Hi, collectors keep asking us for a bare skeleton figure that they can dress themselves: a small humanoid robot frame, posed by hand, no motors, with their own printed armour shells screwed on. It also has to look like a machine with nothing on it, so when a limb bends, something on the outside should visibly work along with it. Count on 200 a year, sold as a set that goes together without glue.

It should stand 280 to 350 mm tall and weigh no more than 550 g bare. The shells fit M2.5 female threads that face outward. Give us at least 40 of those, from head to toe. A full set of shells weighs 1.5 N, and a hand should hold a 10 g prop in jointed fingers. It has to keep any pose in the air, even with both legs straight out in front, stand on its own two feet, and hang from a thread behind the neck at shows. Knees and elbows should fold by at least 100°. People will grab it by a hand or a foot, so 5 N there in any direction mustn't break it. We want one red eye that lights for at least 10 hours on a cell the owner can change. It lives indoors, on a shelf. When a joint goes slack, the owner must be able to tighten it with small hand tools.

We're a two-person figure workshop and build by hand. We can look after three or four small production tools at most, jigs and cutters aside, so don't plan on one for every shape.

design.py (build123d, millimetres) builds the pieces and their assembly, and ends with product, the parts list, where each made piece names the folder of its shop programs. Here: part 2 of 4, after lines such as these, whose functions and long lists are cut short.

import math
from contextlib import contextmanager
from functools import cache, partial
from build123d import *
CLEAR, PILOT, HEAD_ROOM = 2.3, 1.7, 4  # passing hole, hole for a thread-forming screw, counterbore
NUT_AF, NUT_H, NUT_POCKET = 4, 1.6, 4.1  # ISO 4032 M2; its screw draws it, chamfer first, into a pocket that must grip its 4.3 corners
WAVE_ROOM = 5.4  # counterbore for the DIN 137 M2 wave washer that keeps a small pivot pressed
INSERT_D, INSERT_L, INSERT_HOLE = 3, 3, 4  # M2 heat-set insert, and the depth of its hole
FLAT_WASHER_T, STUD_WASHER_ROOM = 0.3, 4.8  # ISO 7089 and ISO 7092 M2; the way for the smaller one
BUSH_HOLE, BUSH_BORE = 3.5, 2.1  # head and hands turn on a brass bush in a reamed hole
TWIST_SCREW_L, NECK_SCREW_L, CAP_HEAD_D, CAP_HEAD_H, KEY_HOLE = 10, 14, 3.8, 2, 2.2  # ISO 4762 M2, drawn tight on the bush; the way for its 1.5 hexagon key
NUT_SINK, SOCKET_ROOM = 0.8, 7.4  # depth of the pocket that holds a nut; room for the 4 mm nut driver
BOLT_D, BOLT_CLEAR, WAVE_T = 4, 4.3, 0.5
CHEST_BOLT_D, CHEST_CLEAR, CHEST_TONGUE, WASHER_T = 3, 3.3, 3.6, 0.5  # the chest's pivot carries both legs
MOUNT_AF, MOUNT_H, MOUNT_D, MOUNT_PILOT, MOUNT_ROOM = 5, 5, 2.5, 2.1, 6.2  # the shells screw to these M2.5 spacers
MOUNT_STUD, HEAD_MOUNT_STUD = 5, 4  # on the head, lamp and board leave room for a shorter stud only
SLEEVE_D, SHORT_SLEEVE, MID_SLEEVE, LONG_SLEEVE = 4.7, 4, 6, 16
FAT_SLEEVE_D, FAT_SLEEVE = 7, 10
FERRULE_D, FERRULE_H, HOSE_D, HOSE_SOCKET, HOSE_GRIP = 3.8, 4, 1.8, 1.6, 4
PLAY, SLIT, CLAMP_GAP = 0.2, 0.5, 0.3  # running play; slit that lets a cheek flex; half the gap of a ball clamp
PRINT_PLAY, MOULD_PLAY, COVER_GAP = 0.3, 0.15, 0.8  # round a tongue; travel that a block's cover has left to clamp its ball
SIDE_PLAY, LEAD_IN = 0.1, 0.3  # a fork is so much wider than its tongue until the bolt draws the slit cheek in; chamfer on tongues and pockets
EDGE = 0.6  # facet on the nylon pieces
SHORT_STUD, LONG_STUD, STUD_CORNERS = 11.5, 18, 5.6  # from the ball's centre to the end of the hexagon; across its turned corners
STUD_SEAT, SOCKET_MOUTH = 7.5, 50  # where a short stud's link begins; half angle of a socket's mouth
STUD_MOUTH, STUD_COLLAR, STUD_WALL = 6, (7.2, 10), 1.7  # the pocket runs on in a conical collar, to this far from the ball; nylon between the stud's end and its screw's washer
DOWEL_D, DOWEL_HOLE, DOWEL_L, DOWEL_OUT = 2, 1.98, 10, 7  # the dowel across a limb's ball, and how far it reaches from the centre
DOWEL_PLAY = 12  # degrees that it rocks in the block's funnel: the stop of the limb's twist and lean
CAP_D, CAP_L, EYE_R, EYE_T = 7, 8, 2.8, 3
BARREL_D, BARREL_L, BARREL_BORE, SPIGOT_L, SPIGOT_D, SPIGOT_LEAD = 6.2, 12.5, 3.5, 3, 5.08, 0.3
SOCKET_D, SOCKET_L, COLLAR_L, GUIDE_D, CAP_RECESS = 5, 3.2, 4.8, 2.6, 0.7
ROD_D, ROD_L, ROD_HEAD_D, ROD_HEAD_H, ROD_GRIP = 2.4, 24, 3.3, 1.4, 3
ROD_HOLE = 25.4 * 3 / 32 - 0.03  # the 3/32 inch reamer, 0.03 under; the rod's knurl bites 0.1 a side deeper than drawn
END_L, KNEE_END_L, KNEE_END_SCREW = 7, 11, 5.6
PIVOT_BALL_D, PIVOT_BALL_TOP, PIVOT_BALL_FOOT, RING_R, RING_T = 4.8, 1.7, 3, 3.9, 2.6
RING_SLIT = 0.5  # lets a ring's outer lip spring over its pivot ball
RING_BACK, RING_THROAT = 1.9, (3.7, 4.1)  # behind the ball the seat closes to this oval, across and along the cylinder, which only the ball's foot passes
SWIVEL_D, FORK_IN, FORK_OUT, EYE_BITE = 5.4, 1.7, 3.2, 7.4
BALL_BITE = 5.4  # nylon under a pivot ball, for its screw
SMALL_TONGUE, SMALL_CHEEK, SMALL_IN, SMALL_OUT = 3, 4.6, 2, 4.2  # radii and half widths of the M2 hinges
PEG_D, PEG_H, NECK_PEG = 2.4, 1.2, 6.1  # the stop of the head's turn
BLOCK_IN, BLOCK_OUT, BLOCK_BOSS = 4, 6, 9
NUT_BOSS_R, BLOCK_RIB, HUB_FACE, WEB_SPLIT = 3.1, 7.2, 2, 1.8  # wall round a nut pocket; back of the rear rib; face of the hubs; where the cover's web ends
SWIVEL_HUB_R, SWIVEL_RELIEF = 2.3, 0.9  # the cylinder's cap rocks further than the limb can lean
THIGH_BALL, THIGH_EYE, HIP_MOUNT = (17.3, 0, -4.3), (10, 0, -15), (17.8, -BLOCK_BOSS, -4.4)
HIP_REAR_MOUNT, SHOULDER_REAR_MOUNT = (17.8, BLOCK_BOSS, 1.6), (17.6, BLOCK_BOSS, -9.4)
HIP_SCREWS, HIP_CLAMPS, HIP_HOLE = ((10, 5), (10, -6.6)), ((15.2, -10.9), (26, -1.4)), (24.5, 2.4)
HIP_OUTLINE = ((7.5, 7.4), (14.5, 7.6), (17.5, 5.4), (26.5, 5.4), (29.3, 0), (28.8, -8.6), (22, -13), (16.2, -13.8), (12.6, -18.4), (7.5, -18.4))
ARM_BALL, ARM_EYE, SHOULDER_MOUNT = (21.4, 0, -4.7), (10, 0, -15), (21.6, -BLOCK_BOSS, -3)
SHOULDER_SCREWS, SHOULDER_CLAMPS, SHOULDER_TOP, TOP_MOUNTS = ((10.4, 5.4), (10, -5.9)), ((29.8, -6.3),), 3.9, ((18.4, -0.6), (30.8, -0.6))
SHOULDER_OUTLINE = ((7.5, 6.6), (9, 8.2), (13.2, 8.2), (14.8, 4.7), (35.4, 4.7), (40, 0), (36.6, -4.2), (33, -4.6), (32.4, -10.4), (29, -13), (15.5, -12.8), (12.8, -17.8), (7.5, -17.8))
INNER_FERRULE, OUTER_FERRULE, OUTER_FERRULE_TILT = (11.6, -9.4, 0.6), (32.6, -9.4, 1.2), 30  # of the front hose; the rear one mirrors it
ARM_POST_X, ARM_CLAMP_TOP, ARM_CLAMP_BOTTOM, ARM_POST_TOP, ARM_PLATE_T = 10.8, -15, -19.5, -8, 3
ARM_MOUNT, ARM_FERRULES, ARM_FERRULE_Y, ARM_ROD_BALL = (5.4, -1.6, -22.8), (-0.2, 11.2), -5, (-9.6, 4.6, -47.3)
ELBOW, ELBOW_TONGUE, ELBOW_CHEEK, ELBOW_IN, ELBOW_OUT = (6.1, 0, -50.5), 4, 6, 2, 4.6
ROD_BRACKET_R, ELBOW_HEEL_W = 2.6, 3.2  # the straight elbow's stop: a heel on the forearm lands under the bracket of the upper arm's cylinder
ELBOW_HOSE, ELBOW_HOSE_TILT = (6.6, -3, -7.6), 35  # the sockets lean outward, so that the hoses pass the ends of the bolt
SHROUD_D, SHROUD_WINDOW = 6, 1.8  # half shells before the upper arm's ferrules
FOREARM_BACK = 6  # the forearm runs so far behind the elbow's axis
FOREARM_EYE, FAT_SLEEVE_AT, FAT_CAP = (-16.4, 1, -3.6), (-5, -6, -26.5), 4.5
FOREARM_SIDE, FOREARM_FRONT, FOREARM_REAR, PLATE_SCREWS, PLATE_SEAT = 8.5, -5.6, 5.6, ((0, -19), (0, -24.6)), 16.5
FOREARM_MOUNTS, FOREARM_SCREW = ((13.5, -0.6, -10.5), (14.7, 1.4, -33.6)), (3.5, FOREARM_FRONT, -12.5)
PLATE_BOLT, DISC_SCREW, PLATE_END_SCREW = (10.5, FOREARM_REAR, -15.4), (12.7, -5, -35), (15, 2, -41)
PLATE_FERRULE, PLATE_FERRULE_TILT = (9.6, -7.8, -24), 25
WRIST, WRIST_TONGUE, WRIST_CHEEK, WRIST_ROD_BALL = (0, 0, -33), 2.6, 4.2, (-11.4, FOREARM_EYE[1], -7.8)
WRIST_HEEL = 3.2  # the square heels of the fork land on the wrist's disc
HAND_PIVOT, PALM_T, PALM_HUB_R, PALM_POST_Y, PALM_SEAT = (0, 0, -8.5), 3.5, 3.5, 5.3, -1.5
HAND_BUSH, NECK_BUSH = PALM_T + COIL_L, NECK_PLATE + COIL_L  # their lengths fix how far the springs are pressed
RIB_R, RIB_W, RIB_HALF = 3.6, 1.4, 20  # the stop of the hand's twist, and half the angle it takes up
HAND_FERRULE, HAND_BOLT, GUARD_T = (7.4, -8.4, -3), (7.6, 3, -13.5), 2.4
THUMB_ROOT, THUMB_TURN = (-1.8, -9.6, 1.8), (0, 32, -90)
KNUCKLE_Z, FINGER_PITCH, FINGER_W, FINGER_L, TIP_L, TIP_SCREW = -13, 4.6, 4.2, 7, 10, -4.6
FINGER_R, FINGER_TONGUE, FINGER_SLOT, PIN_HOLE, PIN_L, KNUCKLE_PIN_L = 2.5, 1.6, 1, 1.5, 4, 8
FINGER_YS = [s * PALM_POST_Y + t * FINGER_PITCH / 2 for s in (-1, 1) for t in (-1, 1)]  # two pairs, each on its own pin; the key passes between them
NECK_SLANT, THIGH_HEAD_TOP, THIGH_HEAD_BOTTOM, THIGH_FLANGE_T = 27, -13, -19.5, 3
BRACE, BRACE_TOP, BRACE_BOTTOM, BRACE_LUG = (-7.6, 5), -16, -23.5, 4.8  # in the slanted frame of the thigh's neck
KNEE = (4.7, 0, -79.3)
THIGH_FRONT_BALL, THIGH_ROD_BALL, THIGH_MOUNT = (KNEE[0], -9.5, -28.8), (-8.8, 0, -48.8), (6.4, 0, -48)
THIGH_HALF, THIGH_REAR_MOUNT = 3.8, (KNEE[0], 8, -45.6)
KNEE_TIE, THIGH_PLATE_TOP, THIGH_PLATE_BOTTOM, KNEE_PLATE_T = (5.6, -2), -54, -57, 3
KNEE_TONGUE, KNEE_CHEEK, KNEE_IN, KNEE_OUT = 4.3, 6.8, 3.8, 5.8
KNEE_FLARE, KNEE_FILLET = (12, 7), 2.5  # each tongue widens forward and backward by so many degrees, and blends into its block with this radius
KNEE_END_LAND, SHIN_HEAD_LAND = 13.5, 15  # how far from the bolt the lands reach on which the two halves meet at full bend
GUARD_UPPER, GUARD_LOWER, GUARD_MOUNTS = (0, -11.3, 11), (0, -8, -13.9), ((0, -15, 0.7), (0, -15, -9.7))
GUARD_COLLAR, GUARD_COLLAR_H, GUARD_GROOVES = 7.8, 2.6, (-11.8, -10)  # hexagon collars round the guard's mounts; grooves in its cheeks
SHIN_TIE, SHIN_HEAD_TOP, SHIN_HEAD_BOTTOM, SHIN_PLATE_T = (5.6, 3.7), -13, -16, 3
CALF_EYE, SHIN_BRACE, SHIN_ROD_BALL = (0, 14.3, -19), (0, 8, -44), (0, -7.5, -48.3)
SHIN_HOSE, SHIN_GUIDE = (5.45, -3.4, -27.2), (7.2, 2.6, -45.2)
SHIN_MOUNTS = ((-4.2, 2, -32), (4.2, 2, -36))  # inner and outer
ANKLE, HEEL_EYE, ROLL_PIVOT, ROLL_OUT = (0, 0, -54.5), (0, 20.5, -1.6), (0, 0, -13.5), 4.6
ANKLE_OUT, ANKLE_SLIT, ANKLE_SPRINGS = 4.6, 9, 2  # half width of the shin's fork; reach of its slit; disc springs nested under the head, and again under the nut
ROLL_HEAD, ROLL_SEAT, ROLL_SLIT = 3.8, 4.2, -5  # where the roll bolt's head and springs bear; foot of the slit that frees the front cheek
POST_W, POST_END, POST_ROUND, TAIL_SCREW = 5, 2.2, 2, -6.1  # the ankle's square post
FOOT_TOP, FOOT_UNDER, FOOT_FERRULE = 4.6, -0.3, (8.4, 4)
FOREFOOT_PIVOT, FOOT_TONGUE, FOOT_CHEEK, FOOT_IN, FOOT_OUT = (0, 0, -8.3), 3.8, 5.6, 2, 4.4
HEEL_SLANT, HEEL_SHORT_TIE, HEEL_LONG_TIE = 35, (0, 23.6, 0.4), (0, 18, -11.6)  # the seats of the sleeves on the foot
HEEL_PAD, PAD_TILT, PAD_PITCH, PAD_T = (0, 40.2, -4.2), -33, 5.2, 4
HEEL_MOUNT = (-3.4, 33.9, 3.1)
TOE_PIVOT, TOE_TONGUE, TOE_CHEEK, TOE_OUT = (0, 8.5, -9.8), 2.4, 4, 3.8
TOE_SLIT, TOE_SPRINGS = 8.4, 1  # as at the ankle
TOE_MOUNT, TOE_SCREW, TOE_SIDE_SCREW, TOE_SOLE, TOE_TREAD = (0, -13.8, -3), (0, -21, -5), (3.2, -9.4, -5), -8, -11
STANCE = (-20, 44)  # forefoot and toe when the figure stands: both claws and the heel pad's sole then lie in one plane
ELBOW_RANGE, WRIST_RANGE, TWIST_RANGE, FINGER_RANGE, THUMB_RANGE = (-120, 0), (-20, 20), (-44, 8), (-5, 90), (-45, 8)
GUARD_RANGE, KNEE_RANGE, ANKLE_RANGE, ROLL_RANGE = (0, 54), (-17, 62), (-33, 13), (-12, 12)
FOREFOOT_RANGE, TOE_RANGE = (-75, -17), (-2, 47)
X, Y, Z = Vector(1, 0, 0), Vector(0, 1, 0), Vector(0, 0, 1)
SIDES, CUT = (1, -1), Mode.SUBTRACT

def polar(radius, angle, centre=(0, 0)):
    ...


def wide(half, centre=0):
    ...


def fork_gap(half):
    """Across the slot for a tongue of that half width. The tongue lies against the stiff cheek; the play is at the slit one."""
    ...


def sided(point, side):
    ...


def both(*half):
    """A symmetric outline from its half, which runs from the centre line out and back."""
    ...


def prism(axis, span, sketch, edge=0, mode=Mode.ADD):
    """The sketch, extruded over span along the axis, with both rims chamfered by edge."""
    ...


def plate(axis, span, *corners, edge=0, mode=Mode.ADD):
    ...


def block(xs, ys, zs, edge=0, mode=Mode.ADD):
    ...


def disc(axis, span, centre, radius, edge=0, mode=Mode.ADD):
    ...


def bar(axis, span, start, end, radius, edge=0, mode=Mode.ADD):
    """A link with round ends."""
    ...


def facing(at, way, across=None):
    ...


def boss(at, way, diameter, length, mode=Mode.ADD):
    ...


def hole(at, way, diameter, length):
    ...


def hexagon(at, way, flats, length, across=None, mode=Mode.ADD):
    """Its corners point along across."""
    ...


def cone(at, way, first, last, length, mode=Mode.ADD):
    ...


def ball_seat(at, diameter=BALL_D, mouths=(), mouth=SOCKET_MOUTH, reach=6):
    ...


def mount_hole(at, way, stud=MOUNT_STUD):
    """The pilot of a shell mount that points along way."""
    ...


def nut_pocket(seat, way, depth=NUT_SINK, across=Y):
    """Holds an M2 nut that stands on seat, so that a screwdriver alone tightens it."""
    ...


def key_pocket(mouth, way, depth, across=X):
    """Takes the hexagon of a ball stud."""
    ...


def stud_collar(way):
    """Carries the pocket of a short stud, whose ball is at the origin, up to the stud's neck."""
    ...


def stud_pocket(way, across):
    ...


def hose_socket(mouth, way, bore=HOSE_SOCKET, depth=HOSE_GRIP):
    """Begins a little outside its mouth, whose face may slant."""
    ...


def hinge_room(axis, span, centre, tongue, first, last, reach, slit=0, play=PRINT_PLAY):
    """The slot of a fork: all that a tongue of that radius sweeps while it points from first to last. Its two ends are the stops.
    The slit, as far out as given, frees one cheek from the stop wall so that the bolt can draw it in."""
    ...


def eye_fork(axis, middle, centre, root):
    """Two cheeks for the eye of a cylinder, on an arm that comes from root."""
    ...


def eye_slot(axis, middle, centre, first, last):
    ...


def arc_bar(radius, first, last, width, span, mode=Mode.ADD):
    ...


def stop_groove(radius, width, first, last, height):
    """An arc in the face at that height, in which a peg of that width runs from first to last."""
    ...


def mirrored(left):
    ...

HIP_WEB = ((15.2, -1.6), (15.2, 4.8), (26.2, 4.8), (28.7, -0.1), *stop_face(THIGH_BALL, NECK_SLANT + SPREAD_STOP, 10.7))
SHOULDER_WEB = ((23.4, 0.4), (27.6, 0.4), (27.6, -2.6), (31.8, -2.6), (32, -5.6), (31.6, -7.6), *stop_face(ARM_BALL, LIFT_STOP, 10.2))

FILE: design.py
def block_half(side, outline, web, ball, eye, clamps):
    """A plate with the hubs that grip the limb's ball and guide the cylinder's; side 1 is the rear one.
    The web stiffens it from the ball out to the clamp screw. The cover's is deep: it sheathes that screw, and is the limb's stop."""
    x, _, z = eye
    plate("y", (side * BLOCK_IN, side * BLOCK_OUT), *outline, edge=0.5)
    block((x - 3, x + 5), (side * BLOCK_IN, side * (BLOCK_IN + SWIVEL_RELIEF)), (z - 6, z - 0.5), mode=CUT)
    if side > 0:
        plate("y", (WEB_SPLIT + COVER_GAP, BLOCK_IN + 1), *web)
        disc("y", (BLOCK_IN + 1, BLOCK_RIB), ball[::2], 3.9)
        for at in clamps:
            bar("y", (BLOCK_IN + 1, BLOCK_RIB), ball[::2], at, 2.7)
        disc("y", (BLOCK_IN + SWIVEL_RELIEF, BLOCK_OUT + NUT_SINK), (x, z), NUT_BOSS_R)
    else:
        plate("y", (-BLOCK_IN - 1, WEB_SPLIT), *web)
        disc("y", wide(HUB_FACE), ball[::2], 4.5, mode=CUT)
    disc("y", (side * HUB_FACE, side * (BLOCK_IN + 1)), ball[::2], 4.2)
    disc("y", (side * HUB_FACE, side * (BLOCK_IN + 1)), (x, z), SWIVEL_HUB_R)


def block_holes(ball, eye, screws):
    ball_seat(ball)
    ball_seat(eye, SWIVEL_D + 2 * PLAY)
    for x, z in (*screws, eye[::2]):
        disc("y", wide(BLOCK_RIB), (x, z), CLEAR / 2, mode=CUT)


def body_pockets(ball, eye):
    """In the rear half: the trunk stud's key and screw, the eye's nut, and the funnel for the dowel of the limb's ball."""
    stud_collar(X)
    block((STUD_MOUTH, STUD_SEAT), (-BLOCK_OUT, -BLOCK_IN), wide(BLOCK_OUT), mode=CUT)  # the collar ends at the cover's seam
    stud_pocket(X, Y)
    nut_pocket((eye[0], BLOCK_OUT, eye[2]), Y, across=Z)
    waist, flare = DOWEL_D / math.cos(math.radians(DOWEL_PLAY)), 2 * math.tan(math.radians(DOWEL_PLAY))
    cone(ball, Y, waist, waist + flare * BLOCK_BOSS, BLOCK_BOSS, CUT)


@cache
def make_left_hip_body():
    with BuildPart() as body:
        block_half(1, HIP_OUTLINE, HIP_WEB, THIGH_BALL, THIGH_EYE, HIP_CLAMPS)
        plate("y", (-BLOCK_IN, BLOCK_IN + 1), (STUD_SEAT, 7.4), (14.4, 7.4), (14.4, 3), (SHORT_STUD + STUD_WALL, 2.5), (SHORT_STUD + STUD_WALL, -2.3), (12.5, -3.4), (12.5, -9), (STUD_SEAT, -9))
        block((12, 15.8), (WEB_SPLIT + COVER_GAP, BLOCK_IN + 1), (-1.6, 4.8))
        hexagon(HIP_REAR_MOUNT, -Y, 6, MOUNT_STUD)
        block_holes(THIGH_BALL, THIGH_EYE, HIP_SCREWS + HIP_CLAMPS)
        mount_hole(HIP_REAR_MOUNT, Y)
        body_pockets(THIGH_BALL, THIGH_EYE)
        disc("y", wide(BLOCK_RIB), HIP_HOLE, 1.1, mode=CUT)
    return body.part


@cache
def make_left_hip_cover():
    with BuildPart() as cover:
        block_half(-1, HIP_OUTLINE, HIP_WEB, THIGH_BALL, THIGH_EYE, HIP_CLAMPS)
        disc("y", (-BLOCK_IN - 1, WEB_SPLIT), HIP_CLAMPS[0], 2.1)  # sheathes the lower clamp screw
        hexagon(HIP_MOUNT, Y, 7.4, 4)
        plate("y", (-BLOCK_OUT - 0.8, -BLOCK_IN - 1), (8, 6.9), (14.3, 7.1), (17, 5), (16.4, 0), (12.6, -3.4), (8, -3.4), edge=0.4)
        block_holes(THIGH_BALL, THIGH_EYE, HIP_SCREWS + HIP_CLAMPS)
        hole((HIP_SCREWS[0][0], -BLOCK_OUT, HIP_SCREWS[0][1]), -Y, HEAD_ROOM - 0.3, 2)
        mount_hole(HIP_MOUNT, -Y)
        disc("y", wide(BLOCK_OUT), HIP_HOLE, 1.1, mode=CUT)
    return cover.part


OUTER_FERRULE_WAY = Vector(-math.cos(math.radians(OUTER_FERRULE_TILT)), 0, math.sin(math.radians(OUTER_FERRULE_TILT)))
FERRULE_LUG, LONG_LUG, HAND_LUG = 2.5, 8.5, 4.5


def shoulder_ferrules(side):
    """The seats of a shoulder hose's two ferrules; side 1 is the rear one."""
    return [Vector(x, -side * y, z) for x, y, z in (INNER_FERRULE, OUTER_FERRULE)]


def hose_lugs(side):
    inner, outer = shoulder_ferrules(side)
    bar("x", (inner.X - FERRULE_LUG, inner.X), (inner.Y, inner.Z), (side * (BLOCK_OUT + 0.6), inner.Z), 2.5)
    with Locations(facing(outer, OUTER_FERRULE_WAY, -side * Y)):
        plate("z", (-LONG_LUG, 0), (-2.8, -2), (-1.2, -3.8), (4.6, -3.8), (4.6, 3.8), (-1.2, 3.8), (-2.8, 2), edge=EDGE)
    hole(inner, -X, CLEAR, FERRULE_LUG)
    hole(outer, -OUTER_FERRULE_WAY, CLEAR, LONG_LUG)


def shoulder_windows():
    for xs in ((SHORT_STUD + STUD_WALL, 16.2), (28, 32.6)):
        block(xs, wide(BLOCK_OUT), (-2.2, -0.8), mode=CUT)


@cache
def make_left_shoulder_body():
    with BuildPart() as body:
        block_half(1, SHOULDER_OUTLINE, SHOULDER_WEB, ARM_BALL, ARM_EYE, SHOULDER_CLAMPS)
        plate("y", (-BLOCK_IN, BLOCK_IN + 1), (STUD_SEAT, 6.4), (9.2, 7.7), (SHORT_STUD + STUD_WALL, 7.7), (SHORT_STUD + STUD_WALL, -8.4), (STUD_SEAT, -8.4))
        hexagon(SHOULDER_REAR_MOUNT, -Y, 6, MOUNT_STUD)
        hose_lugs(1)
        top, bottom = (z for _, z in SHOULDER_SCREWS)
        block((8.2, 12.4), (BLOCK_IN + 1, BLOCK_OUT + NUT_SINK), (bottom + NUT_POCKET / 2, top - NUT_POCKET / 2))  # keeps the two nuts beside the lug from turning
        block_holes(ARM_BALL, ARM_EYE, SHOULDER_SCREWS + SHOULDER_CLAMPS)
        mount_hole(SHOULDER_REAR_MOUNT, Y)
        body_pockets(ARM_BALL, ARM_EYE)
        shoulder_windows()
    return body.part


@cache
def make_left_shoulder_cover():
    with BuildPart() as cover:
        block_half(-1, SHOULDER_OUTLINE, SHOULDER_WEB, ARM_BALL, ARM_EYE, SHOULDER_CLAMPS)
        hexagon(SHOULDER_MOUNT, Y, 5.6, MOUNT_STUD)
        plate("y", (-BLOCK_IN - 1, BLOCK_IN - COVER_GAP), (13.7, 2.2), (15.1, 2.2), (15.8, 0.9), (38.4, 0.9), (35.4, SHOULDER_TOP), (13.7, SHOULDER_TOP))  # deck
        block((23.4, 27.6), (-BLOCK_IN - 1, WEB_SPLIT), (0, 1.2))  # props the web against the deck
        for at in TOP_MOUNTS:
            boss((*at, SHOULDER_TOP), -Z, 4.6, MOUNT_STUD)
            hole((*at, SHOULDER_TOP), -Z, MOUNT_PILOT, MOUNT_STUD)
        for x in (22.8, 26):
            hole((x, 0, SHOULDER_TOP), -Z, 1.8, 3)
        hose_lugs(-1)
        block_holes(ARM_BALL, ARM_EYE, SHOULDER_SCREWS + SHOULDER_CLAMPS)
        shoulder_windows()
        mount_hole(SHOULDER_MOUNT, -Y)
    return cover.part


# ================================================================ arm
ARM_PLATE_TOP = ARM_CLAMP_BOTTOM - MID_SLEEVE
ARM_PLATE_BOTTOM = ARM_PLATE_TOP - ARM_PLATE_T
ARM_POST_SEAT, ARM_FERRULE_LUG, BRACKET_T = -10.5, 3.5, 3.4
ROD_BRACKET_SOLE = ARM_ROD_BALL[2] - ROD_BRACKET_R
ARM_FERRULE_SEAT, ELBOW_HOSE_WAY = ARM_PLATE_TOP - ARM_FERRULE_LUG, Rot(0, ELBOW_HOSE_TILT, 0).z_axis.direction


def make_arm_clamp():
    with BuildPart() as clamp:
        bar("z", (ARM_CLAMP_BOTTOM, ARM_CLAMP_TOP), (0, 0), (ARM_POST_X, 0), BLOCK_IN - PLAY, 0.4)
        disc("z", (ARM_CLAMP_TOP - 1, ARM_POST_TOP), (ARM_POST_X, 0), 3.2, 0.4)
        key_pocket((0, 0, ARM_CLAMP_TOP), -Z, LONG_STUD + ARM_CLAMP_TOP)
        hole((ARM_POST_X, 0, ARM_POST_SEAT), Z, HEAD_ROOM - 0.2, ARM_POST_TOP - ARM_POST_SEAT)
        for x in (0, ARM_POST_X):
            hole((x, 0, ARM_CLAMP_BOTTOM), Z, CLEAR, ARM_POST_TOP - ARM_CLAMP_BOTTOM)
    return clamp.part


@cache
def make_left_upper_arm():
    with BuildPart() as arm:
        plate("z", (ARM_PLATE_BOTTOM, ARM_PLATE_TOP), (-1.4, 4), (12.2, 4), (14, 2), (14, -7.4), (-3, -7.4), (-3, 2), edge=0.4)
        block(wide(2.9, ARM_MOUNT[0]), (ARM_MOUNT[1], 3.4), (ARM_PLATE_TOP - 1, ARM_CLAMP_BOTTOM - 0.3), 0.4)
        bar("x", wide(ELBOW_IN, ELBOW[0]), ELBOW[1:], (0, -30), ELBOW_TONGUE, LEAD_IN)
        plate("x", wide(ELBOW_IN - 0.4, ELBOW[0]), (-6.6, -28), (-3, -28), (-3, -40), edge=0.3)
        plate("y", (-2, 3.4), (2.4, -28), (9.6, -28), (9.6, -37), (2.4, -37))
        x, y, z = ARM_ROD_BALL
        face = y + PIVOT_BALL_FOOT
        front, rear = face + 1.8, face + BALL_BITE
        plate("x", wide(ELBOW_IN - PLAY, ELBOW[0]), (3, -29), (rear, -40), (rear, ROD_BRACKET_SOLE), (front, ROD_BRACKET_SOLE), (front, -44.4), (3, -42))  # bracket of the cylinder
        bar("y", (front, rear), (x, z), (ELBOW[0] - 1, z), ROD_BRACKET_R)
        boss((x, face, z), Y, 5, front - face)
        for u in ARM_FERRULES:
            seat, mouth = Vector(u, ARM_FERRULE_Y, ARM_FERRULE_SEAT), ARM_FERRULE_SEAT - FERRULE_H
            disc("z", (mouth, ARM_PLATE_TOP - 1), (u, ARM_FERRULE_Y), SHROUD_D / 2)
            block(wide(SHROUD_D / 2, u), (ARM_FERRULE_Y, ARM_FERRULE_Y + SHROUD_D / 2), (mouth, ARM_FERRULE_SEAT), mode=CUT)
            hole(seat, -Z, FERRULE_D + 2 * PLAY, FERRULE_H)
            hole(seat - Z * FERRULE_H / 2, -Y, SHROUD_WINDOW, SHROUD_D)
            hole((u, ARM_FERRULE_Y, ARM_PLATE_TOP), -Z, CLEAR, ARM_FERRULE_LUG)
        for u in (0, ARM_POST_X):
            hole((u, 0, ARM_PLATE_TOP), -Z, CLEAR, ARM_PLATE_T)
            hole((u, 0, ARM_PLATE_BOTTOM), -Z, 4.8, 10)
        nut_pocket((ARM_POST_X, 0, ARM_PLATE_BOTTOM + NUT_SINK), -Z)
        hole((x, face, z), Y, PILOT, rear - face)
        mount_hole(ARM_MOUNT, -Y)
        disc("x", wide(ELBOW_IN, ELBOW[0]), ELBOW[1:], BOLT_CLEAR / 2, mode=CUT)
    return arm.part

@cache
def make_left_forearm():
    with BuildPart() as forearm:
        axis = (-FOREARM_BACK, 0)
        bar("x", wide(ELBOW_OUT), axis, (-1, -9), ELBOW_CHEEK)
        plate("x", wide(ELBOW_OUT), (-11.4, -2), (-15.6, 1), (-14.6, 4.6), (-8, 5.6))
        block((-8.6, FOREARM_SIDE), (FOREARM_FRONT, FOREARM_REAR), (-16, -7.6), EDGE)
        block(wide(ELBOW_HEEL_W / 2), (0, FOREARM_REAR), (-9, ROD_BRACKET_SOLE - ELBOW[2]))  # heel
        plate("x", (-1, FOREARM_SIDE), (-4, -14), (5.2, -14), (4.2, -29), (-3.6, -29), edge=EDGE)  # spine
        bar("y", wide(SMALL_OUT), WRIST[::2], (0, -29), WRIST_CHEEK)
        block(wide(WRIST_CHEEK), wide(SMALL_OUT), (WRIST[2] - WRIST_HEEL, WRIST[2]))
        x, y, z = FAT_SLEEVE_AT
        disc("z", (z + FAT_SLEEVE, -9), (x, y), 4.2, 0.4)
        disc("z", (z - FAT_CAP, z), (x, y), 4.8, 0.4)
        block((x - 4, -1.2), (-10, 6), (z, z + FAT_SLEEVE), mode=CUT)
        eye_fork("y", FOREARM_EYE[1], FOREARM_EYE[::2], (-10.4, -6.4))
        block((-11, -8), wide(FORK_OUT, FOREARM_EYE[1]), (-12.5, -7.6))
        eye_slot("y", FOREARM_EYE[1], FOREARM_EYE[::2], 265, 292)
        hole(Vector(FOREARM_EYE) - 2.4 * Z + 0.5 * X, (0.2, 0, -1), CAP_D + 1.6, 10)
        hinge_room("x", fork_gap(ELBOW_IN), axis, ELBOW_TONGUE, 90 - ELBOW_RANGE[1], 90 - ELBOW_RANGE[0], 16, slit=7)
        disc("x", wide(ELBOW_OUT), axis, BOLT_CLEAR / 2, mode=CUT)
        hinge_room("y", [-y for y in fork_gap(SMALL_IN)], WRIST[::2], WRIST_TONGUE, 270 - WRIST_RANGE[1], 270 - WRIST_RANGE[0], 6, slit=5.4)
        disc("y", wide(SMALL_OUT), WRIST[::2], CLEAR / 2, mode=CUT)
        hole((0, -SMALL_OUT, WRIST[2]), -Y, WAVE_ROOM, 8)
        for s in SIDES:
            hose_socket(sided(ELBOW_HOSE, s), -sided(ELBOW_HOSE_WAY, s))
        hole((x, y, z), -Z, CLEAR, FAT_CAP)
        hole((x, y, z + FAT_SLEEVE), Z, PILOT, 6.2)
        hole(FOREARM_SCREW, Y, PILOT, 5.6)
        hole(FOREARM_SCREW, -Y, HEAD_ROOM, 6)
        for y, z in PLATE_SCREWS:
            hole((FOREARM_SIDE, y, z), -X, PILOT, 5.6)
    return forearm.part


PLATE_FERRULE_WAY = Vector(-math.sin(math.radians(PLATE_FERRULE_TILT)), 0, -math.cos(math.radians(PLATE_FERRULE_TILT)))


@cache
def make_left_forearm_plate():
    with BuildPart() as shield:
        hexagon(FOREARM_MOUNTS[0], -X, 5.4, 2)
        plate("x", (FOREARM_SIDE, FOREARM_SIDE + 4.1), (FOREARM_FRONT, -7.2), (FOREARM_REAR, -7.2), (FOREARM_REAR, -30.5), (-3, -30.5), (FOREARM_FRONT, -25), edge=0.4)
        block((11, PLATE_SEAT + 1.8), (-3.6, 3.6), (-28.6, -14.4), 0.4)
        block((FOREARM_MOUNTS[1][0] - MOUNT_STUD, FOREARM_MOUNTS[1][0]), (-3, FOREARM_REAR - 0.4), (-38, -29), 0.4)
        block(wide(1.9, PLATE_END_SCREW[0]), (-2.6, FOREARM_REAR - 0.8), (PLATE_END_SCREW[2], -36.8), 0.4)
        disc("y", (DISC_SCREW[1], -2.4), (11.4, -33.6), 5.8, EDGE)
        with Locations(facing(PLATE_FERRULE, PLATE_FERRULE_WAY, Y)):
            bar("z", (-FERRULE_LUG, 0), (0, 0), (1.4, 0), 2.6)
        hole(PLATE_FERRULE, -PLATE_FERRULE_WAY, CLEAR, FERRULE_LUG)
        for y, z in PLATE_SCREWS:
            hole((FOREARM_SIDE, y, z), X, CLEAR, 9)
            hole((PLATE_SEAT, y, z), X, SLEEVE_D + PLAY, 3)
        for at in FOREARM_MOUNTS:
            mount_hole(at, X)
        hole(PLATE_BOLT, -Y, CLEAR, FOREARM_REAR - FOREARM_FRONT)
        hole(DISC_SCREW, Y, PILOT, 4.6)
        hole(PLATE_END_SCREW, Z, PILOT, 4.6)
    return shield.part


@cache
def make_left_wrist():
    with BuildPart() as wrist:
        face = HAND_PIVOT[2]
        bar("y", wide(SMALL_IN), (0, 0), (0, -5), WRIST_TONGUE, LEAD_IN)
        disc("z", (face, -4.5), (0, 0), 5.6, 0.3)
        x, y, z = WRIST_ROD_BALL
        lug = (y + PIVOT_BALL_FOOT, y + PIVOT_BALL_FOOT + BRACKET_T)
        plate("y", lug, (-1, -5), (-6, -5.4), (x, z + 2.6), (x, face + 0.3), (-1, face + 0.3))
        disc("y", lug, (x, z), 2.7)
        boss((x, lug[0], z), Y, 4.4, BALL_BITE)
        hole((x, lug[0], z), Y, PILOT, BALL_BITE)
        disc("y", wide(SMALL_IN), (0, 0), CLEAR / 2, mode=CUT)
        hole((0, 0, face), Z, INSERT_D, INSERT_L + 0.4)
        hole((0, 0, face), Z, CLEAR, INSERT_HOLE)
        stop_groove(RIB_R, RIB_W, TWIST_RANGE[0] - RIB_HALF, TWIST_RANGE[1] + RIB_HALF, face)
    return wrist.part


def finger_fork(centre, span=FINGER_RANGE, y=0, play=PRINT_PLAY):
    hinge_room("y", wide(FINGER_SLOT, y), centre, FINGER_TONGUE, 270 - span[1], 270 - span[0], 5, play=play)


@cache
def make_left_palm():
    with BuildPart() as palm:
        plate("z", (-PALM_T, 0), (-3, -4.6), (-2, -7.2), (-0.6, -8), (3.6, -8), (6, -5.6), (6, 6), (2, 8), (-2, 8), (-3, 5))
        disc("z", (-PALM_T, 0), (0, 0), PALM_HUB_R, LEAD_IN)
        arc_bar(RIB_R, -RIB_HALF, RIB_HALF, RIB_W, (0, PEG_H))
        plate("x", (HAND_BOLT[0] - GUARD_T, HAND_BOLT[0]), (-6, -1.6), (-4, -0.8), (5, -0.8), (6.4, -8), (5.6, -16.4), (-4, -16.4), (-6.4, -10), edge=0.5)  # guard on the back of the hand
        bar("z", (HAND_FERRULE[2] - HAND_LUG, HAND_FERRULE[2]), HAND_FERRULE[:2], (7, -6), 2.5, 0.4)
        with Locations(Location(THUMB_ROOT, THUMB_TURN)):
            bar("y", wide(FINGER_W / 2), (0, 0), (0, 1.4), FINGER_R)
        plate("x", (-0.6, 2.6), (-6, -3), (-6, -0.4), (-7, 0), (-7, 4), (-11, 4), (-11, 0.6), (-8, -3))  # carries the thumb
        with Locations(Location(THUMB_ROOT, THUMB_TURN)):
            finger_fork((0, 0), THUMB_RANGE)
            disc("y", wide(7), (0, 0), PIN_HOLE / 2, mode=CUT)
        hole((0, 0, 0), -Z, BUSH_HOLE, PALM_T)
        for s in SIDES:
            hole((0, s * PALM_POST_Y, 0), -Z, CLEAR, PALM_T)
            hole((0, s * PALM_POST_Y, PALM_SEAT), Z, HEAD_ROOM - 0.3, 6)
        hole(HAND_FERRULE, -Z, CLEAR, HAND_LUG)
        hole(HAND_BOLT, -X, CLEAR, GUARD_T)
    return palm.part


def make_knuckle_bar():
    with BuildPart() as knuckles:
        top, half = -PALM_T - SHORT_SLEEVE, FINGER_YS[-1] + FINGER_W / 2
        bar("y", wide(half), (0, KNUCKLE_Z), (0, top), FINGER_R, 0.3)
        block(wide(4), wide(half), (top, 0), mode=CUT)
        for y in FINGER_YS:
            finger_fork((0, KNUCKLE_Z), y=y)
        disc("y", wide(half), (0, KNUCKLE_Z), PIN_HOLE / 2, mode=CUT)
        block(wide(FINGER_R), wide(CAP_HEAD_D / 2 + PRINT_PLAY), (-HAND_BUSH - FLAT_WASHER_T - CAP_HEAD_H - PRINT_PLAY, top), mode=CUT)  # room for the twist screw's head
        hole((0, 0, top), -Z, KEY_HOLE, top - KNUCKLE_Z + FINGER_R)  # the key reaches the twist screw from between the fingers
        for s in SIDES:
            hole((0, s * PALM_POST_Y, top), -Z, PILOT, top - KNUCKLE_Z)
    return knuckles.part


def finger_tongue():
    bar("y", wide(FINGER_SLOT - 0.15), (0, 0), (0, -3), FINGER_TONGUE)


def make_finger_link():
    with BuildPart() as link:
        top = -FINGER_R - 0.3
        plate("y", wide(FINGER_W / 2), (-1.7, top), (2.1, top), (2.4, -FINGER_L), (-2.2, -FINGER_L), edge=0.3)
        disc("y", wide(FINGER_W / 2), (0, -FINGER_L), FINGER_R, 0.3)
        finger_tongue()
        finger_fork((0, -FINGER_L), play=PLAY / 2)
        for z in (0, -FINGER_L):
            disc("y", wide(FINGER_W), (0, z), PIN_HOLE / 2, mode=CUT)
    return link.part


def make_fingertip():
    with BuildPart() as tip:
        top = -FINGER_R - 0.3
        plate("y", wide(FINGER_W / 2), (-1.9, top), (1.6, top), (1.6, -6.6), (-0.6, -TIP_L), (-1.9, -TIP_L))
        plate("x", wide(3), *both((0, top), (FINGER_W / 2, top), (FINGER_W / 2, -6), (1, -TIP_L), (0, -TIP_L)), mode=Mode.INTERSECT)
        finger_tongue()
        disc("y", wide(FINGER_W), (0, 0), PIN_HOLE / 2, mode=CUT)
        hole((-3, 0, TIP_SCREW), X, 1.15, 6)
    return tip.part


# ================================================================ leg
THIGH_NECK = Rot(0, -NECK_SLANT, 0)
THIGH_FLANGE_TOP = THIGH_HEAD_BOTTOM - MID_SLEEVE - WASHER_T
BRACE_SEAT = BRACE_BOTTOM - LONG_SLEEVE
KNEE_PLATE_TOP = THIGH_PLATE_BOTTOM - MID_SLEEVE - KNEE[2]


@cache
def make_left_thigh_head():
    """In the slanted frame of the thigh's neck."""
    with BuildPart() as head:
        disc("z", (THIGH_HEAD_BOTTOM, THIGH_HEAD_TOP), (0, 0), 3.9, 0.3)
        disc("z", (BRACE_BOTTOM, BRACE_TOP), BRACE, 3.9, 0.3)
        bar("z", (THIGH_HEAD_BOTTOM + 0.4, BRACE_TOP - 0.4), (0, 0), BRACE, 2.8)
        key_pocket((0, 0, THIGH_HEAD_TOP), -Z, LONG_STUD + THIGH_HEAD_TOP)
        for at in ((0, 0), BRACE):
            disc("z", (BRACE_BOTTOM, THIGH_HEAD_TOP), at, CLEAR / 2, mode=CUT)
    return head.part


@cache
def make_left_thigh():
    with BuildPart() as thigh:
        mid, front = KNEE[0], THIGH_FRONT_BALL[1] + PIVOT_BALL_FOOT
        rear = THIGH_REAR_MOUNT[1]
        plate("x", wide(THIGH_HALF, mid), (front, -26.4), (front, -31.6), (-5.4, -33), (-5.4, -55), (3, -55), (rear, -49), (rear, -42.6), (2.2, -40), (2.2, -26.4), edge=EDGE)
        with Locations(THIGH_NECK):
            bar("z", (THIGH_FLANGE_TOP - THIGH_FLANGE_T, THIGH_FLANGE_TOP), (0.6, 0), (-6.6, -1.4), 3.6, 0.3)
            bar("z", (BRACE_SEAT - BRACE_LUG, BRACE_SEAT), BRACE, (BRACE[0] - 8, BRACE[1] - 0.6), 3.1, 0.3)
        bar("z", (THIGH_PLATE_BOTTOM, THIGH_PLATE_TOP), (mid - KNEE_TIE[0], KNEE_TIE[1]), (mid + KNEE_TIE[0], KNEE_TIE[1]), 3.1, 0.4)
        x, y, z = THIGH_ROD_BALL
        plate("y", (PIVOT_BALL_FOOT, PIVOT_BALL_FOOT + BRACKET_T), (3, -38), (-4.4, -41.6), (x - 3, z + 2.6), (x - 3, z - 1.6), (x, z - 3.4), (3, -51), edge=0.4)
        hole((x, PIVOT_BALL_FOOT, z), Y, CLEAR, BRACKET_T)
        hole((-3.6, PIVOT_BALL_FOOT, -46.4), Y, 2.8, BRACKET_T)
        hole((mid, front, THIGH_FRONT_BALL[2]), Y, PILOT, 6)
        for y, z in ((-1, -37), (-1, -42.5)):
            hole((0, y, z), X, 2.2, 9)
        mount_hole(THIGH_MOUNT, X)
        hole(THIGH_MOUNT, X, MOUNT_ROOM, 3)
        mount_hole(THIGH_REAR_MOUNT, Y)
        with Locations(THIGH_NECK):
            hole((0, 0, THIGH_FLANGE_TOP), -Z, CLEAR, THIGH_FLANGE_T)
            hole((0, 0, THIGH_FLANGE_TOP - THIGH_FLANGE_T), -Z, HEAD_ROOM, 6)
            hole((*BRACE, BRACE_SEAT), -Z, CLEAR, BRACE_LUG)
            hole((*BRACE, BRACE_SEAT), Z, SLEEVE_D + 0.4, LONG_SLEEVE)
        for s in SIDES:
            hole((mid + s * KNEE_TIE[0], KNEE_TIE[1], THIGH_PLATE_TOP), -Z, CLEAR, 4)
            hole((mid + s * KNEE_TIE[0], KNEE_TIE[1], THIGH_PLATE_TOP), Z, 4.8, 4.4)
            nut_pocket((mid + s * KNEE_TIE[0], KNEE_TIE[1], THIGH_PLATE_TOP - NUT_SINK), Z)
    return thigh.part


KNEE_ROOT = KNEE_CHEEK + 1  # where the blend begins
KNEE_STOP = (GUARD_RANGE[1] + KNEE_RANGE[1]) / 2  # each land lies at half the full bend


def knee_half(side, land_reach, *block_outline):
    """A tongue that runs at its full width into its block, whose outline goes from the rear to the front; side 1 is the thigh's.
    Its rear flank ends in a radial land, the stop of the bent knee."""
    ahead, behind = KNEE_FLARE
    front, rear = polar(KNEE_TONGUE, 180 + side * ahead), polar(KNEE_TONGUE, -side * behind)
    land = [polar(r, side * KNEE_STOP) for r in (KNEE_TONGUE / math.cos(math.radians(KNEE_STOP + behind)), land_reach)]
    with BuildSketch() as outline:
        with BuildLine():
            Polyline(rear, *land, *block_outline, polar(KNEE_ROOT, side * (90 + ahead), front), front)
            ThreePointArc(front, (0, -side * KNEE_TONGUE), rear)
        make_face()
    prism("x", (side * (PRINT_PLAY - KNEE_IN), side * KNEE_IN), outline.sketch, LEAD_IN)
    with BuildSketch() as room:  # for the other tongue and the guard's wall round it
        with Locations((side * (SIDE_PLAY / 2 - KNEE_IN), 0)):
            RectangleRounded(2 * KNEE_IN, 2 * (KNEE_ROOT + KNEE_FILLET), KNEE_FILLET)
    prism("y", wide(2 * KNEE_CHEEK), room.sketch, mode=CUT)
    disc("x", wide(KNEE_IN), (0, 0), BOLT_CLEAR / 2, mode=CUT)


def make_knee_end():
    """The thigh's half of the knee. It and the shin's lie side by side between the guard's cheeks, with play between them until the bolt is tight."""
    with BuildPart() as end:
        under = KNEE_PLATE_TOP - KNEE_PLATE_T
        knee_half(1, KNEE_END_LAND, (3.8, under + 1), (-4.6, under + 1))
        plate("z", (under, KNEE_PLATE_TOP), *both((0, -5.2), (7.2, -5.2), (8.4, -4), (8.4, 5.6), (5.6, 4.4), (0, 4.4)), edge=0.4)
        plate("x", wide(2), (-4, KNEE_PLATE_TOP - 1), (2, KNEE_PLATE_TOP - 1), (1, KNEE_PLATE_TOP + MID_SLEEVE - 0.3), (-2, KNEE_PLATE_TOP + MID_SLEEVE - 0.3))
        for s in SIDES:
            hole((s * KNEE_TIE[0], KNEE_TIE[1], under), Z, CLEAR, KNEE_PLATE_T)
    return end.part


def make_knee_guard():
    with BuildPart() as guard:
        disc("x", wide(KNEE_OUT), (0, 0), KNEE_CHEEK, 0.4)
        for s in SIDES:
            plate("x", (s * KNEE_IN, s * KNEE_OUT), (-2, 6), (-9.4, 13.4), (-12.6, 14.2), (-16, 11.6), (-14.2, 3), (-13.6, -9), (-13.2, -17.4), (-7.6, -17.4), (-4.8, -14), (-1, -6), edge=0.4)
            plate("x", (s * (KNEE_OUT - 0.6), s * (KNEE_OUT + 0.6)), (-5.4, 4.6), (-7.4, 4.6), (-9.2, 1.6), (-9.2, -3.4), (-7.4, -6), (-5.4, -6), edge=0.4)  # raised facet
            for at in (GUARD_UPPER, GUARD_LOWER):
                disc("x", (s * FORK_IN, s * (KNEE_IN + 1)), at[1:], 2.3)
        plate("x", wide(KNEE_IN + 1), (-5, 3.6), (-9, 6.8), (-13, 6.8), (-13, -12.6), (-11.6, -12.6), (-10.4, -10), (-9.2, -7), (-6.2, -1.6))
        plate("x", wide(4.1), (-12, 6.6), (-15.4, 6.6), (-17, 4.4), (-16.4, -13.8), (-13, -13.8), (-12, -12), edge=EDGE)
        hinge_room("x", (KNEE_IN, -PLAY), (0, 0), KNEE_TONGUE, 90 - GUARD_RANGE[1] - KNEE_FLARE[1], 90 - GUARD_RANGE[0] + KNEE_FLARE[0], 9, slit=8)
        hinge_room("x", (-KNEE_IN, PLAY), (0, 0), KNEE_TONGUE, 270 + KNEE_RANGE[0] - KNEE_FLARE[0], 270 + KNEE_RANGE[1] + KNEE_FLARE[1], 9, slit=8)
        disc("x", wide(KNEE_OUT), (0, 0), BOLT_CLEAR / 2, mode=CUT)
        for at in (GUARD_UPPER, GUARD_LOWER):
            disc("x", wide(FORK_IN), at[1:], EYE_R + 0.3, mode=CUT)
            disc("x", wide(KNEE_OUT), at[1:], CLEAR / 2, mode=CUT)
        for at in GUARD_MOUNTS:
            hexagon(at, -Y, GUARD_COLLAR, GUARD_COLLAR_H, Z)
            mount_hole(at, -Y)
            hole(at, -Y, MOUNT_ROOM, 3)
        for s in SIDES:
            for y in GUARD_GROOVES:
                bar("x", (s * (KNEE_OUT - 0.4), s * KNEE_OUT), (y, -6), (y, 1), 0.4, mode=CUT)
    return guard.part


def make_shin_head():
    with BuildPart() as head:
        knee_half(-1, SHIN_HEAD_LAND, (6.4, -15), (0.4, -15), (-0.6, -12.6))
        bar("z", (SHIN_HEAD_BOTTOM, SHIN_HEAD_TOP), (-SHIN_TIE[0], SHIN_TIE[1]), SHIN_TIE, 2.9, 0.4)
        eye_fork("x", 0, CALF_EYE[1:], (7.4, -14.8))
        block(wide(4), (0, 11.2), (-24, SHIN_HEAD_BOTTOM - SHORT_SLEEVE + 0.3), mode=CUT)
        eye_slot("x", 0, CALF_EYE[1:], 268, 290)
        for s in SIDES:
            hole((s * SHIN_TIE[0], SHIN_TIE[1], SHIN_HEAD_TOP), -Z, CLEAR, 4)
    return head.part


SHIN_TOP = SHIN_HEAD_BOTTOM - SHORT_SLEEVE


def make_shin():
    with BuildPart() as shin:
        front = SHIN_ROD_BALL[1] + PIVOT_BALL_FOOT
        bar("z", (SHIN_TOP - SHIN_PLATE_T, SHIN_TOP), (-SHIN_TIE[0], SHIN_TIE[1]), SHIN_TIE, 2.9, 0.4)
        plate("x", wide(3.2), (0.8, -21), (5.4, -21), (5.4, -44), (4.2, -52), (front, -52), (front, -45.4), (-2.4, -42.6), (-0.4, -28), edge=EDGE)
        for s in SIDES:  # cheeks beside the front cylinder, where the hoses begin
            plate("x", (s * 3.9, s * 7), (1.6, SHIN_TOP - 0.4), (-2.6, SHIN_TOP - 1.4), (-5.4, -23), (-5.4, -26.6), (-2, -27.4), (0.8, SHIN_TOP - SHIN_PLATE_T - 1), (1.6, SHIN_TOP - SHIN_PLATE_T + 0.2), edge=0.4)
        bar("x", wide(ANKLE_OUT), ANKLE[1:], (0, -51), SMALL_CHEEK - 0.1, 0.8)
        plate("x", wide(ANKLE_OUT), (-3.6, -49), (-1.6, -42.4), (4.2, -42.4), (4.2, -49), edge=0.4)  # carries the cheeks up past the slit
        _, y, z = SHIN_BRACE
        bar("z", (z + LONG_SLEEVE, -22.4), (0, y), (0, 4), 2.3)
        bar("z", (z - BRACE_LUG, z), (0, y), (0, 4), 2.5)
        bar("z", wide(2.2, SHIN_GUIDE[2]), (-SHIN_GUIDE[0], SHIN_GUIDE[1]), SHIN_GUIDE[:2], 2.4, 0.4)  # guides the hoses
        bar("x", wide(SHIN_MOUNTS[1][0]), *(at[1:] for at in SHIN_MOUNTS), 2.7)
        hinge_room("x", fork_gap(POST_W / 2), ANKLE[1:], POST_W / 2, 270 + ANKLE_RANGE[0], 270 + ANKLE_RANGE[1], 8, slit=ANKLE_SLIT)
        disc("x", wide(ANKLE_OUT), ANKLE[1:], CLEAR / 2, mode=CUT)
        hole((0, front, SHIN_ROD_BALL[2]), Y, PILOT, 6)
        hole(SHIN_BRACE, -Z, CLEAR, BRACE_LUG)
        hole((0, y, z + LONG_SLEEVE), Z, PILOT, 7)
        for x, y, z in SHIN_MOUNTS:  # right through, so that one shin serves both legs
            disc("x", wide(x), (y, z), MOUNT_PILOT / 2, mode=CUT)
        for s in SIDES:
            hole((s * SHIN_TIE[0], SHIN_TIE[1], SHIN_TOP), -Z, CLEAR, SHIN_PLATE_T)
            nut_pocket((s * SHIN_TIE[0], SHIN_TIE[1], SHIN_TOP - SHIN_PLATE_T + NUT_SINK), -Z, 3, X)
            hose_socket(sided(SHIN_HOSE, s), Z)
            hole(sided(SHIN_GUIDE, s), -Y, 1.8, 2.4)
    return shin.part


def make_ankle_post():
    """Joins shin and foot by two crossed pivots; each end is rounded about its own."""
    with BuildPart() as post:
        block(wide(POST_W / 2), wide(POST_W / 2), (ROLL_PIVOT[2] - POST_END, POST_END))
        fillet(post.edges().group_by(Axis.Z)[-1].filter_by(Axis.X) + post.edges().group_by(Axis.Z)[0].filter_by(Axis.Y), POST_ROUND)
        disc("x", wide(POST_W), (0, 0), CLEAR / 2, mode=CUT)
        for z in (TAIL_SCREW, ROLL_PIVOT[2]):
            disc("y", wide(POST_W), (0, z), CLEAR / 2, mode=CUT)
    return post.part


def make_ankle_tail():
    """Works the calf cylinder. Its two lips straddle the post."""
    with BuildPart() as tail:
        back = POST_W / 2
        plate("x", wide(back), (back, TAIL_SCREW + 2), (7.4, -4), (16, -2), (17.6, -5), (8.6, TAIL_SCREW - 2), (back, TAIL_SCREW - 2))
        block(wide(back + 1.1), (1, 6), wide(1.2, TAIL_SCREW))
        block(wide(back + 0.1), (0, back), wide(2, TAIL_SCREW), mode=CUT)
        eye_fork("x", 0, HEEL_EYE[1:], (16, -4))
        eye_slot("x", 0, HEEL_EYE[1:], 80, 135)
        hole((0, back, TAIL_SCREW), Y, PILOT, 5.6)
    return tail.part


HEEL_WAY = Vector(0, *polar(1, HEEL_SLANT))
PAD_FRAME = Location(HEEL_PAD, (PAD_TILT, 0, 0))
SHORT_TIE_LUG, LONG_TIE_LUG, SHORT_TIE_HEEL = 2.5, 4, 3.5
SHORT_TIE_R, LONG_TIE_R, HEEL_ARM = 3.3, 3, 2.8  # the ties' bosses on the foot, and half the width of the arms that carry them


def tie_half(seat, length, radius):
    """The upper half of the boss behind a heel tie's seat, seen from the side: the arm takes it in from end to end."""
    rear = polar(-length, HEEL_SLANT, seat[1:])
    return polar(radius, HEEL_SLANT + 90, seat[1:]), seat[1:], rear, polar(radius, HEEL_SLANT + 90, rear)


def make_foot():
    with BuildPart() as foot:
        plate("z", (FOOT_UNDER, FOOT_TOP), *both((0, -5.2), (5.4, -5.2), (10.4, -1.6), (10.8, 5), (9.4, 6.8), (0, 6.8)), edge=EDGE)
        plate("x", wide(FOOT_OUT), (-ROLL_OUT, 1), (ROLL_OUT, 1), (ROLL_OUT + 0.8, -7), (-ROLL_OUT - 0.8, -7), edge=0.4)
        disc("x", wide(FOOT_OUT), FOREFOOT_PIVOT[1:], FOOT_CHEEK)
        plate("x", wide(HEEL_ARM), (6, 2.2), (6, FOOT_TOP - 0.2), (20.4, FOOT_TOP - 0.2), *tie_half(HEEL_SHORT_TIE, SHORT_TIE_LUG + NUT_SINK, SHORT_TIE_R + 0.2), (18.6, 2.2))  # arm to the heel's upper tie
        plate("x", wide(HEEL_ARM), (4.6, -2.8), (9, -3.4), *tie_half(HEEL_LONG_TIE, LONG_TIE_LUG, LONG_TIE_R + 0.2), (5, -7.4))  # and to its lower one
        boss(HEEL_SHORT_TIE, -HEEL_WAY, 2 * SHORT_TIE_R, SHORT_TIE_LUG + NUT_SINK)
        boss(HEEL_LONG_TIE, -HEEL_WAY, 2 * LONG_TIE_R, LONG_TIE_LUG)
        for at, lug in ((HEEL_SHORT_TIE, SHORT_TIE_LUG), (HEEL_LONG_TIE, LONG_TIE_LUG)):
            hole(at, -HEEL_WAY, CLEAR, lug)
        nut_pocket(Vector(HEEL_SHORT_TIE) - HEEL_WAY * SHORT_TIE_LUG, -HEEL_WAY, 3.4, X)
        hole(Vector(HEEL_LONG_TIE) - HEEL_WAY * LONG_TIE_LUG, -HEEL_WAY, 4.8, 2.6)
        front, _ = gap = fork_gap(POST_W / 2)
        hinge_room("y", gap, (0, 0), POST_W / 2, 90 - ROLL_RANGE[1], 90 - ROLL_RANGE[0], 8)
        block(wide(11), (front, front + SLIT), (ROLL_SLIT, FOOT_TOP), mode=CUT)
        disc("y", wide(ROLL_OUT + 1), (0, 0), CLEAR / 2, mode=CUT)
        nut_pocket((0, ROLL_HEAD, 0), Y, 3.8, X)  # for the hexagon head
        hole((0, -ROLL_SEAT, 0), -Y, SOCKET_ROOM, 2)
        hinge_room("x", fork_gap(FOOT_IN), FOREFOOT_PIVOT[1:], FOOT_TONGUE, FOREFOOT_BAR + FOREFOOT_RANGE[0], FOREFOOT_BAR + FOREFOOT_RANGE[1], 9, slit=6)
        disc("x", wide(FOOT_OUT), FOREFOOT_PIVOT[1:], BOLT_CLEAR / 2, mode=CUT)
        for s in SIDES:
            hole((s * FOOT_FERRULE[0], FOOT_FERRULE[1], FOOT_TOP), -Z, CLEAR, 5)
    return foot.part


def make_heel():
    with BuildPart() as heel:
        plate("x", wide(-HEEL_MOUNT[0]), (26, 7.6), (31, 8.6), (37, 5.8), (42.6, 0.4), (48, -6.6), (46.6, -8.8), (36.2, -1.9), (32.4, -4.6), (26, 4), edge=0.4)
        short, long = Vector(HEEL_SHORT_TIE) + HEEL_WAY * MID_SLEEVE, Vector(HEEL_LONG_TIE) + HEEL_WAY * LONG_SLEEVE
        for at in (short, long):
            boss(at, HEEL_WAY, 5.4, 3)
            hole(at, -HEEL_WAY, 8.6, 8)
        hole(short, HEEL_WAY, CLEAR, SHORT_TIE_HEEL)
        hole(short + HEEL_WAY * SHORT_TIE_HEEL, HEEL_WAY, HEAD_ROOM - 0.2, 8)
        hole(long, HEEL_WAY, PILOT, 5.6)
        with Locations(PAD_FRAME):
            plate("x", wide(4), (-5.1, 0), (12, 0), (12, -4), (-5.1, -4), mode=CUT)
            for s in SIDES:
                hole((0, s * PAD_PITCH / 2, 0), Z, PILOT, 4.6)
        disc("x", wide(4), HEEL_MOUNT[1:], MOUNT_PILOT / 2, mode=CUT)
    return heel.part


def make_heel_pad():
    with BuildPart() as pad:
        top = -MID_SLEEVE
        plate("x", wide(3.4), (-5.6, top), (5.2, top), (5.6, top + 4), (9, top + 5), (10.4, top + 2), (8.6, top - PAD_T), (-5, top - PAD_T), edge=EDGE)
        toe = Location(FOREFOOT_PIVOT, (STANCE[0], 0, 0)) * Location(TOE_PIVOT, (STANCE[1], 0, 0))
        with Locations(PAD_FRAME.inverse() * toe):
            plate("x", wide(4), (0, TOE_TREAD), (60, TOE_TREAD), (60, TOE_TREAD - 5), (0, TOE_TREAD - 5), mode=CUT)  # the sole
        for s in SIDES:
            hole((0, s * PAD_PITCH / 2, top), -Z, CLEAR, PAD_T)
    return pad.part


FOREFOOT_BAR = math.degrees(math.atan2(TOE_PIVOT[2], TOE_PIVOT[1]))


def make_forefoot():
    with BuildPart() as forefoot:
        bar("x", wide(FOOT_IN), (0, 0), polar(4.4, FOREFOOT_BAR), FOOT_TONGUE, LEAD_IN)
        bar("x", wide(FOOT_IN), (0, 0), TOE_PIVOT[1:], TOE_TONGUE, LEAD_IN)
        plate("x", wide(FOOT_IN), (0, -4), (-0.8, -9), (0.4, -10.4), (4, -8.4), (4, -5))  # instep
        disc("x", wide(FOOT_IN), (0, 0), BOLT_CLEAR / 2, mode=CUT)
        disc("x", wide(FOOT_IN), TOE_PIVOT[1:], CLEAR / 2, mode=CUT)
    return forefoot.part

def make_toe():
    with BuildPart() as toe:
        plate("x", wide(TOE_OUT), (-3, 2), (2, 3.4), (7.4, 3.4), (6.4, -0.6), (2.6, -3), (-3.6, TOE_SOLE + 0.6), (-8, TOE_SOLE + 1.4), edge=0.4)
        disc("x", wide(TOE_OUT), (0, 0), TOE_CHEEK)
        plate("z", (TOE_SOLE, TOE_SCREW[2]), *both((0, -4), (3.4, -4), (3.8, -6.4), (5.4, -9), (5, -12), (2.8, -18), (2.1, -25.4), (0, -25.4)), edge=0.5)
        plate("x", wide(1.4), (-5, -6), (-5, -0.6), (-9.6, -1.4), (-10.6, TOE_MOUNT[2]), (-17, TOE_MOUNT[2]), (-18.8, -4.2), (-19, -6))
        hexagon(TOE_MOUNT, -Z, 5.2, 3)
        plate("x", wide(2), (-23.4, -6), (-24, -4.4), (-26.6, -5), (-25.8, TOE_TREAD), (-23.8, TOE_TREAD), edge=0.3)  # claw
        plate("x", wide(2), (-17.4, -7.6), (-14.4, TOE_TREAD), (-12.4, TOE_TREAD), (-12.4, -7.6), edge=0.3)
        hinge_room("x", fork_gap(FOOT_IN), (0, 0), TOE_TONGUE, FOREFOOT_BAR + 180 - TOE_RANGE[1], FOREFOOT_BAR + 180 - TOE_RANGE[0], 7, slit=TOE_SLIT)
        disc("x", wide(TOE_OUT), (0, 0), CLEAR / 2, mode=CUT)
        mount_hole(TOE_MOUNT, Z)
        for at in (TOE_SCREW, *(sided(TOE_SIDE_SCREW, s) for s in SIDES)):
            hole(at, -Z, CLEAR, 4)
        block(wide(4), wide(NUT_POCKET / 2, TOE_SCREW[1]), (TOE_SOLE - 1, TOE_SOLE + 1), mode=CUT)  # holds the nut
    return toe.part


def make_right_hip_body():
    return mirrored(make_left_hip_body())


def make_right_hip_cover():
    return mirrored(make_left_hip_cover())


def make_right_shoulder_body():
    return mirrored(make_left_shoulder_body())


def make_right_shoulder_cover():
    return mirrored(make_left_shoulder_cover())


def make_right_upper_arm():
    return mirrored(make_left_upper_arm())


def make_right_forearm():
    return mirrored(make_left_forearm())


def make_right_forearm_plate():
    return mirrored(make_left_forearm_plate())


def make_right_wrist():
    return mirrored(make_left_wrist())


def make_right_palm():
    return mirrored(make_left_palm())


def make_right_thigh_head():
    return mirrored(make_left_thigh_head())


def make_right_thigh():
    return mirrored(make_left_thigh())


# ================================================================ cylinders: each end about its pivot, which lies along x
def cap_socket(top):
    cone((0, 0, top), -Z, CAP_D - 2, CAP_D, 1)
    boss((0, 0, top - 1), -Z, CAP_D, CAP_L + top - 1)
    hole((0, 0, -CAP_L), Z, SOCKET_D, SOCKET_L)
    hole((0, 0, -CAP_L), Z, BARREL_BORE + 0.1, SOCKET_L + CAP_RECESS)  # room for the rod's head


def ball_ring(way):
    """A cup for a pivot ball, which goes in foot first from +x. Once the ball is screwed down, the deep lip behind it, 0.55 a side, keeps the ring on;
    the shallow one in front only keeps it from rattling. The oval throat lets it rock 12 degrees."""
    bar("x", (-RING_BACK, RING_T / 2), (0, 0), (0, way * 1.2), RING_R)
    ball_seat((0, 0, 0), PIVOT_BALL_D + 0.1, mouths=[X], mouth=66, reach=1.4)
    across, along = RING_THROAT
    bar("x", (-RING_T, 0), *((0, z) for z in wide((along - across) / 2)), across / 2, mode=CUT)
    block(wide(RING_T), wide(RING_SLIT / 2), (0, -way * RING_R), mode=CUT)


def make_eye_cap():
    with BuildPart() as cap:
        bar("x", wide(EYE_T / 2), (0, 0), (0, -1.4), EYE_R)
        cap_socket(-3.1)
        disc("x", wide(EYE_T), (0, 0), CLEAR / 2, mode=CUT)
    return cap.part


def make_swivel_cap():
    """Its ball rocks between the halves of a hip or shoulder block, round the screw."""
    with BuildPart() as cap:
        with Locations(facing((0, 0, 0), X)):
            Sphere(SWIVEL_D / 2)
        block(wide(1.1), wide(2), (-4, -1))
        cap_socket(-3.3)
        for way in (X, -X):
            cone((0, 0, 0), way, CLEAR + 0.1, CLEAR + 1.6, 3, CUT)
    return cap.part


def make_ball_cap():
    with BuildPart() as cap:
        ball_ring(-1)
        cap_socket(-3.5)
    return cap.part


def make_cylinder_collar():
    with BuildPart() as collar:
        disc("z", (-COLLAR_L, 0), (0, 0), CAP_D / 2, 0.3)
        hole((0, 0, 0), -Z, SOCKET_D, SOCKET_L)
        hole((0, 0, 0), -Z, GUIDE_D, COLLAR_L)
    return collar.part


def rod_socket(length):
    hole((0, 0, length), -Z, ROD_HOLE, ROD_GRIP + 0.5)


def make_ball_end():
    with BuildPart() as end:
        ball_ring(1)
        block(wide(2.5), wide(RING_R + 0.2), (3.4, END_L), 0.4)
        rod_socket(END_L)
    return end.part


def make_eye_end():
    with BuildPart() as end:
        bar("x", wide(EYE_T / 2), (0, 0), (0, 1.4), EYE_R)
        disc("z", (3.2, END_L), (0, 0), 2.8, 0.4)
        disc("x", wide(EYE_T), (0, 0), CLEAR / 2, mode=CUT)
        rod_socket(END_L)
    return end.part
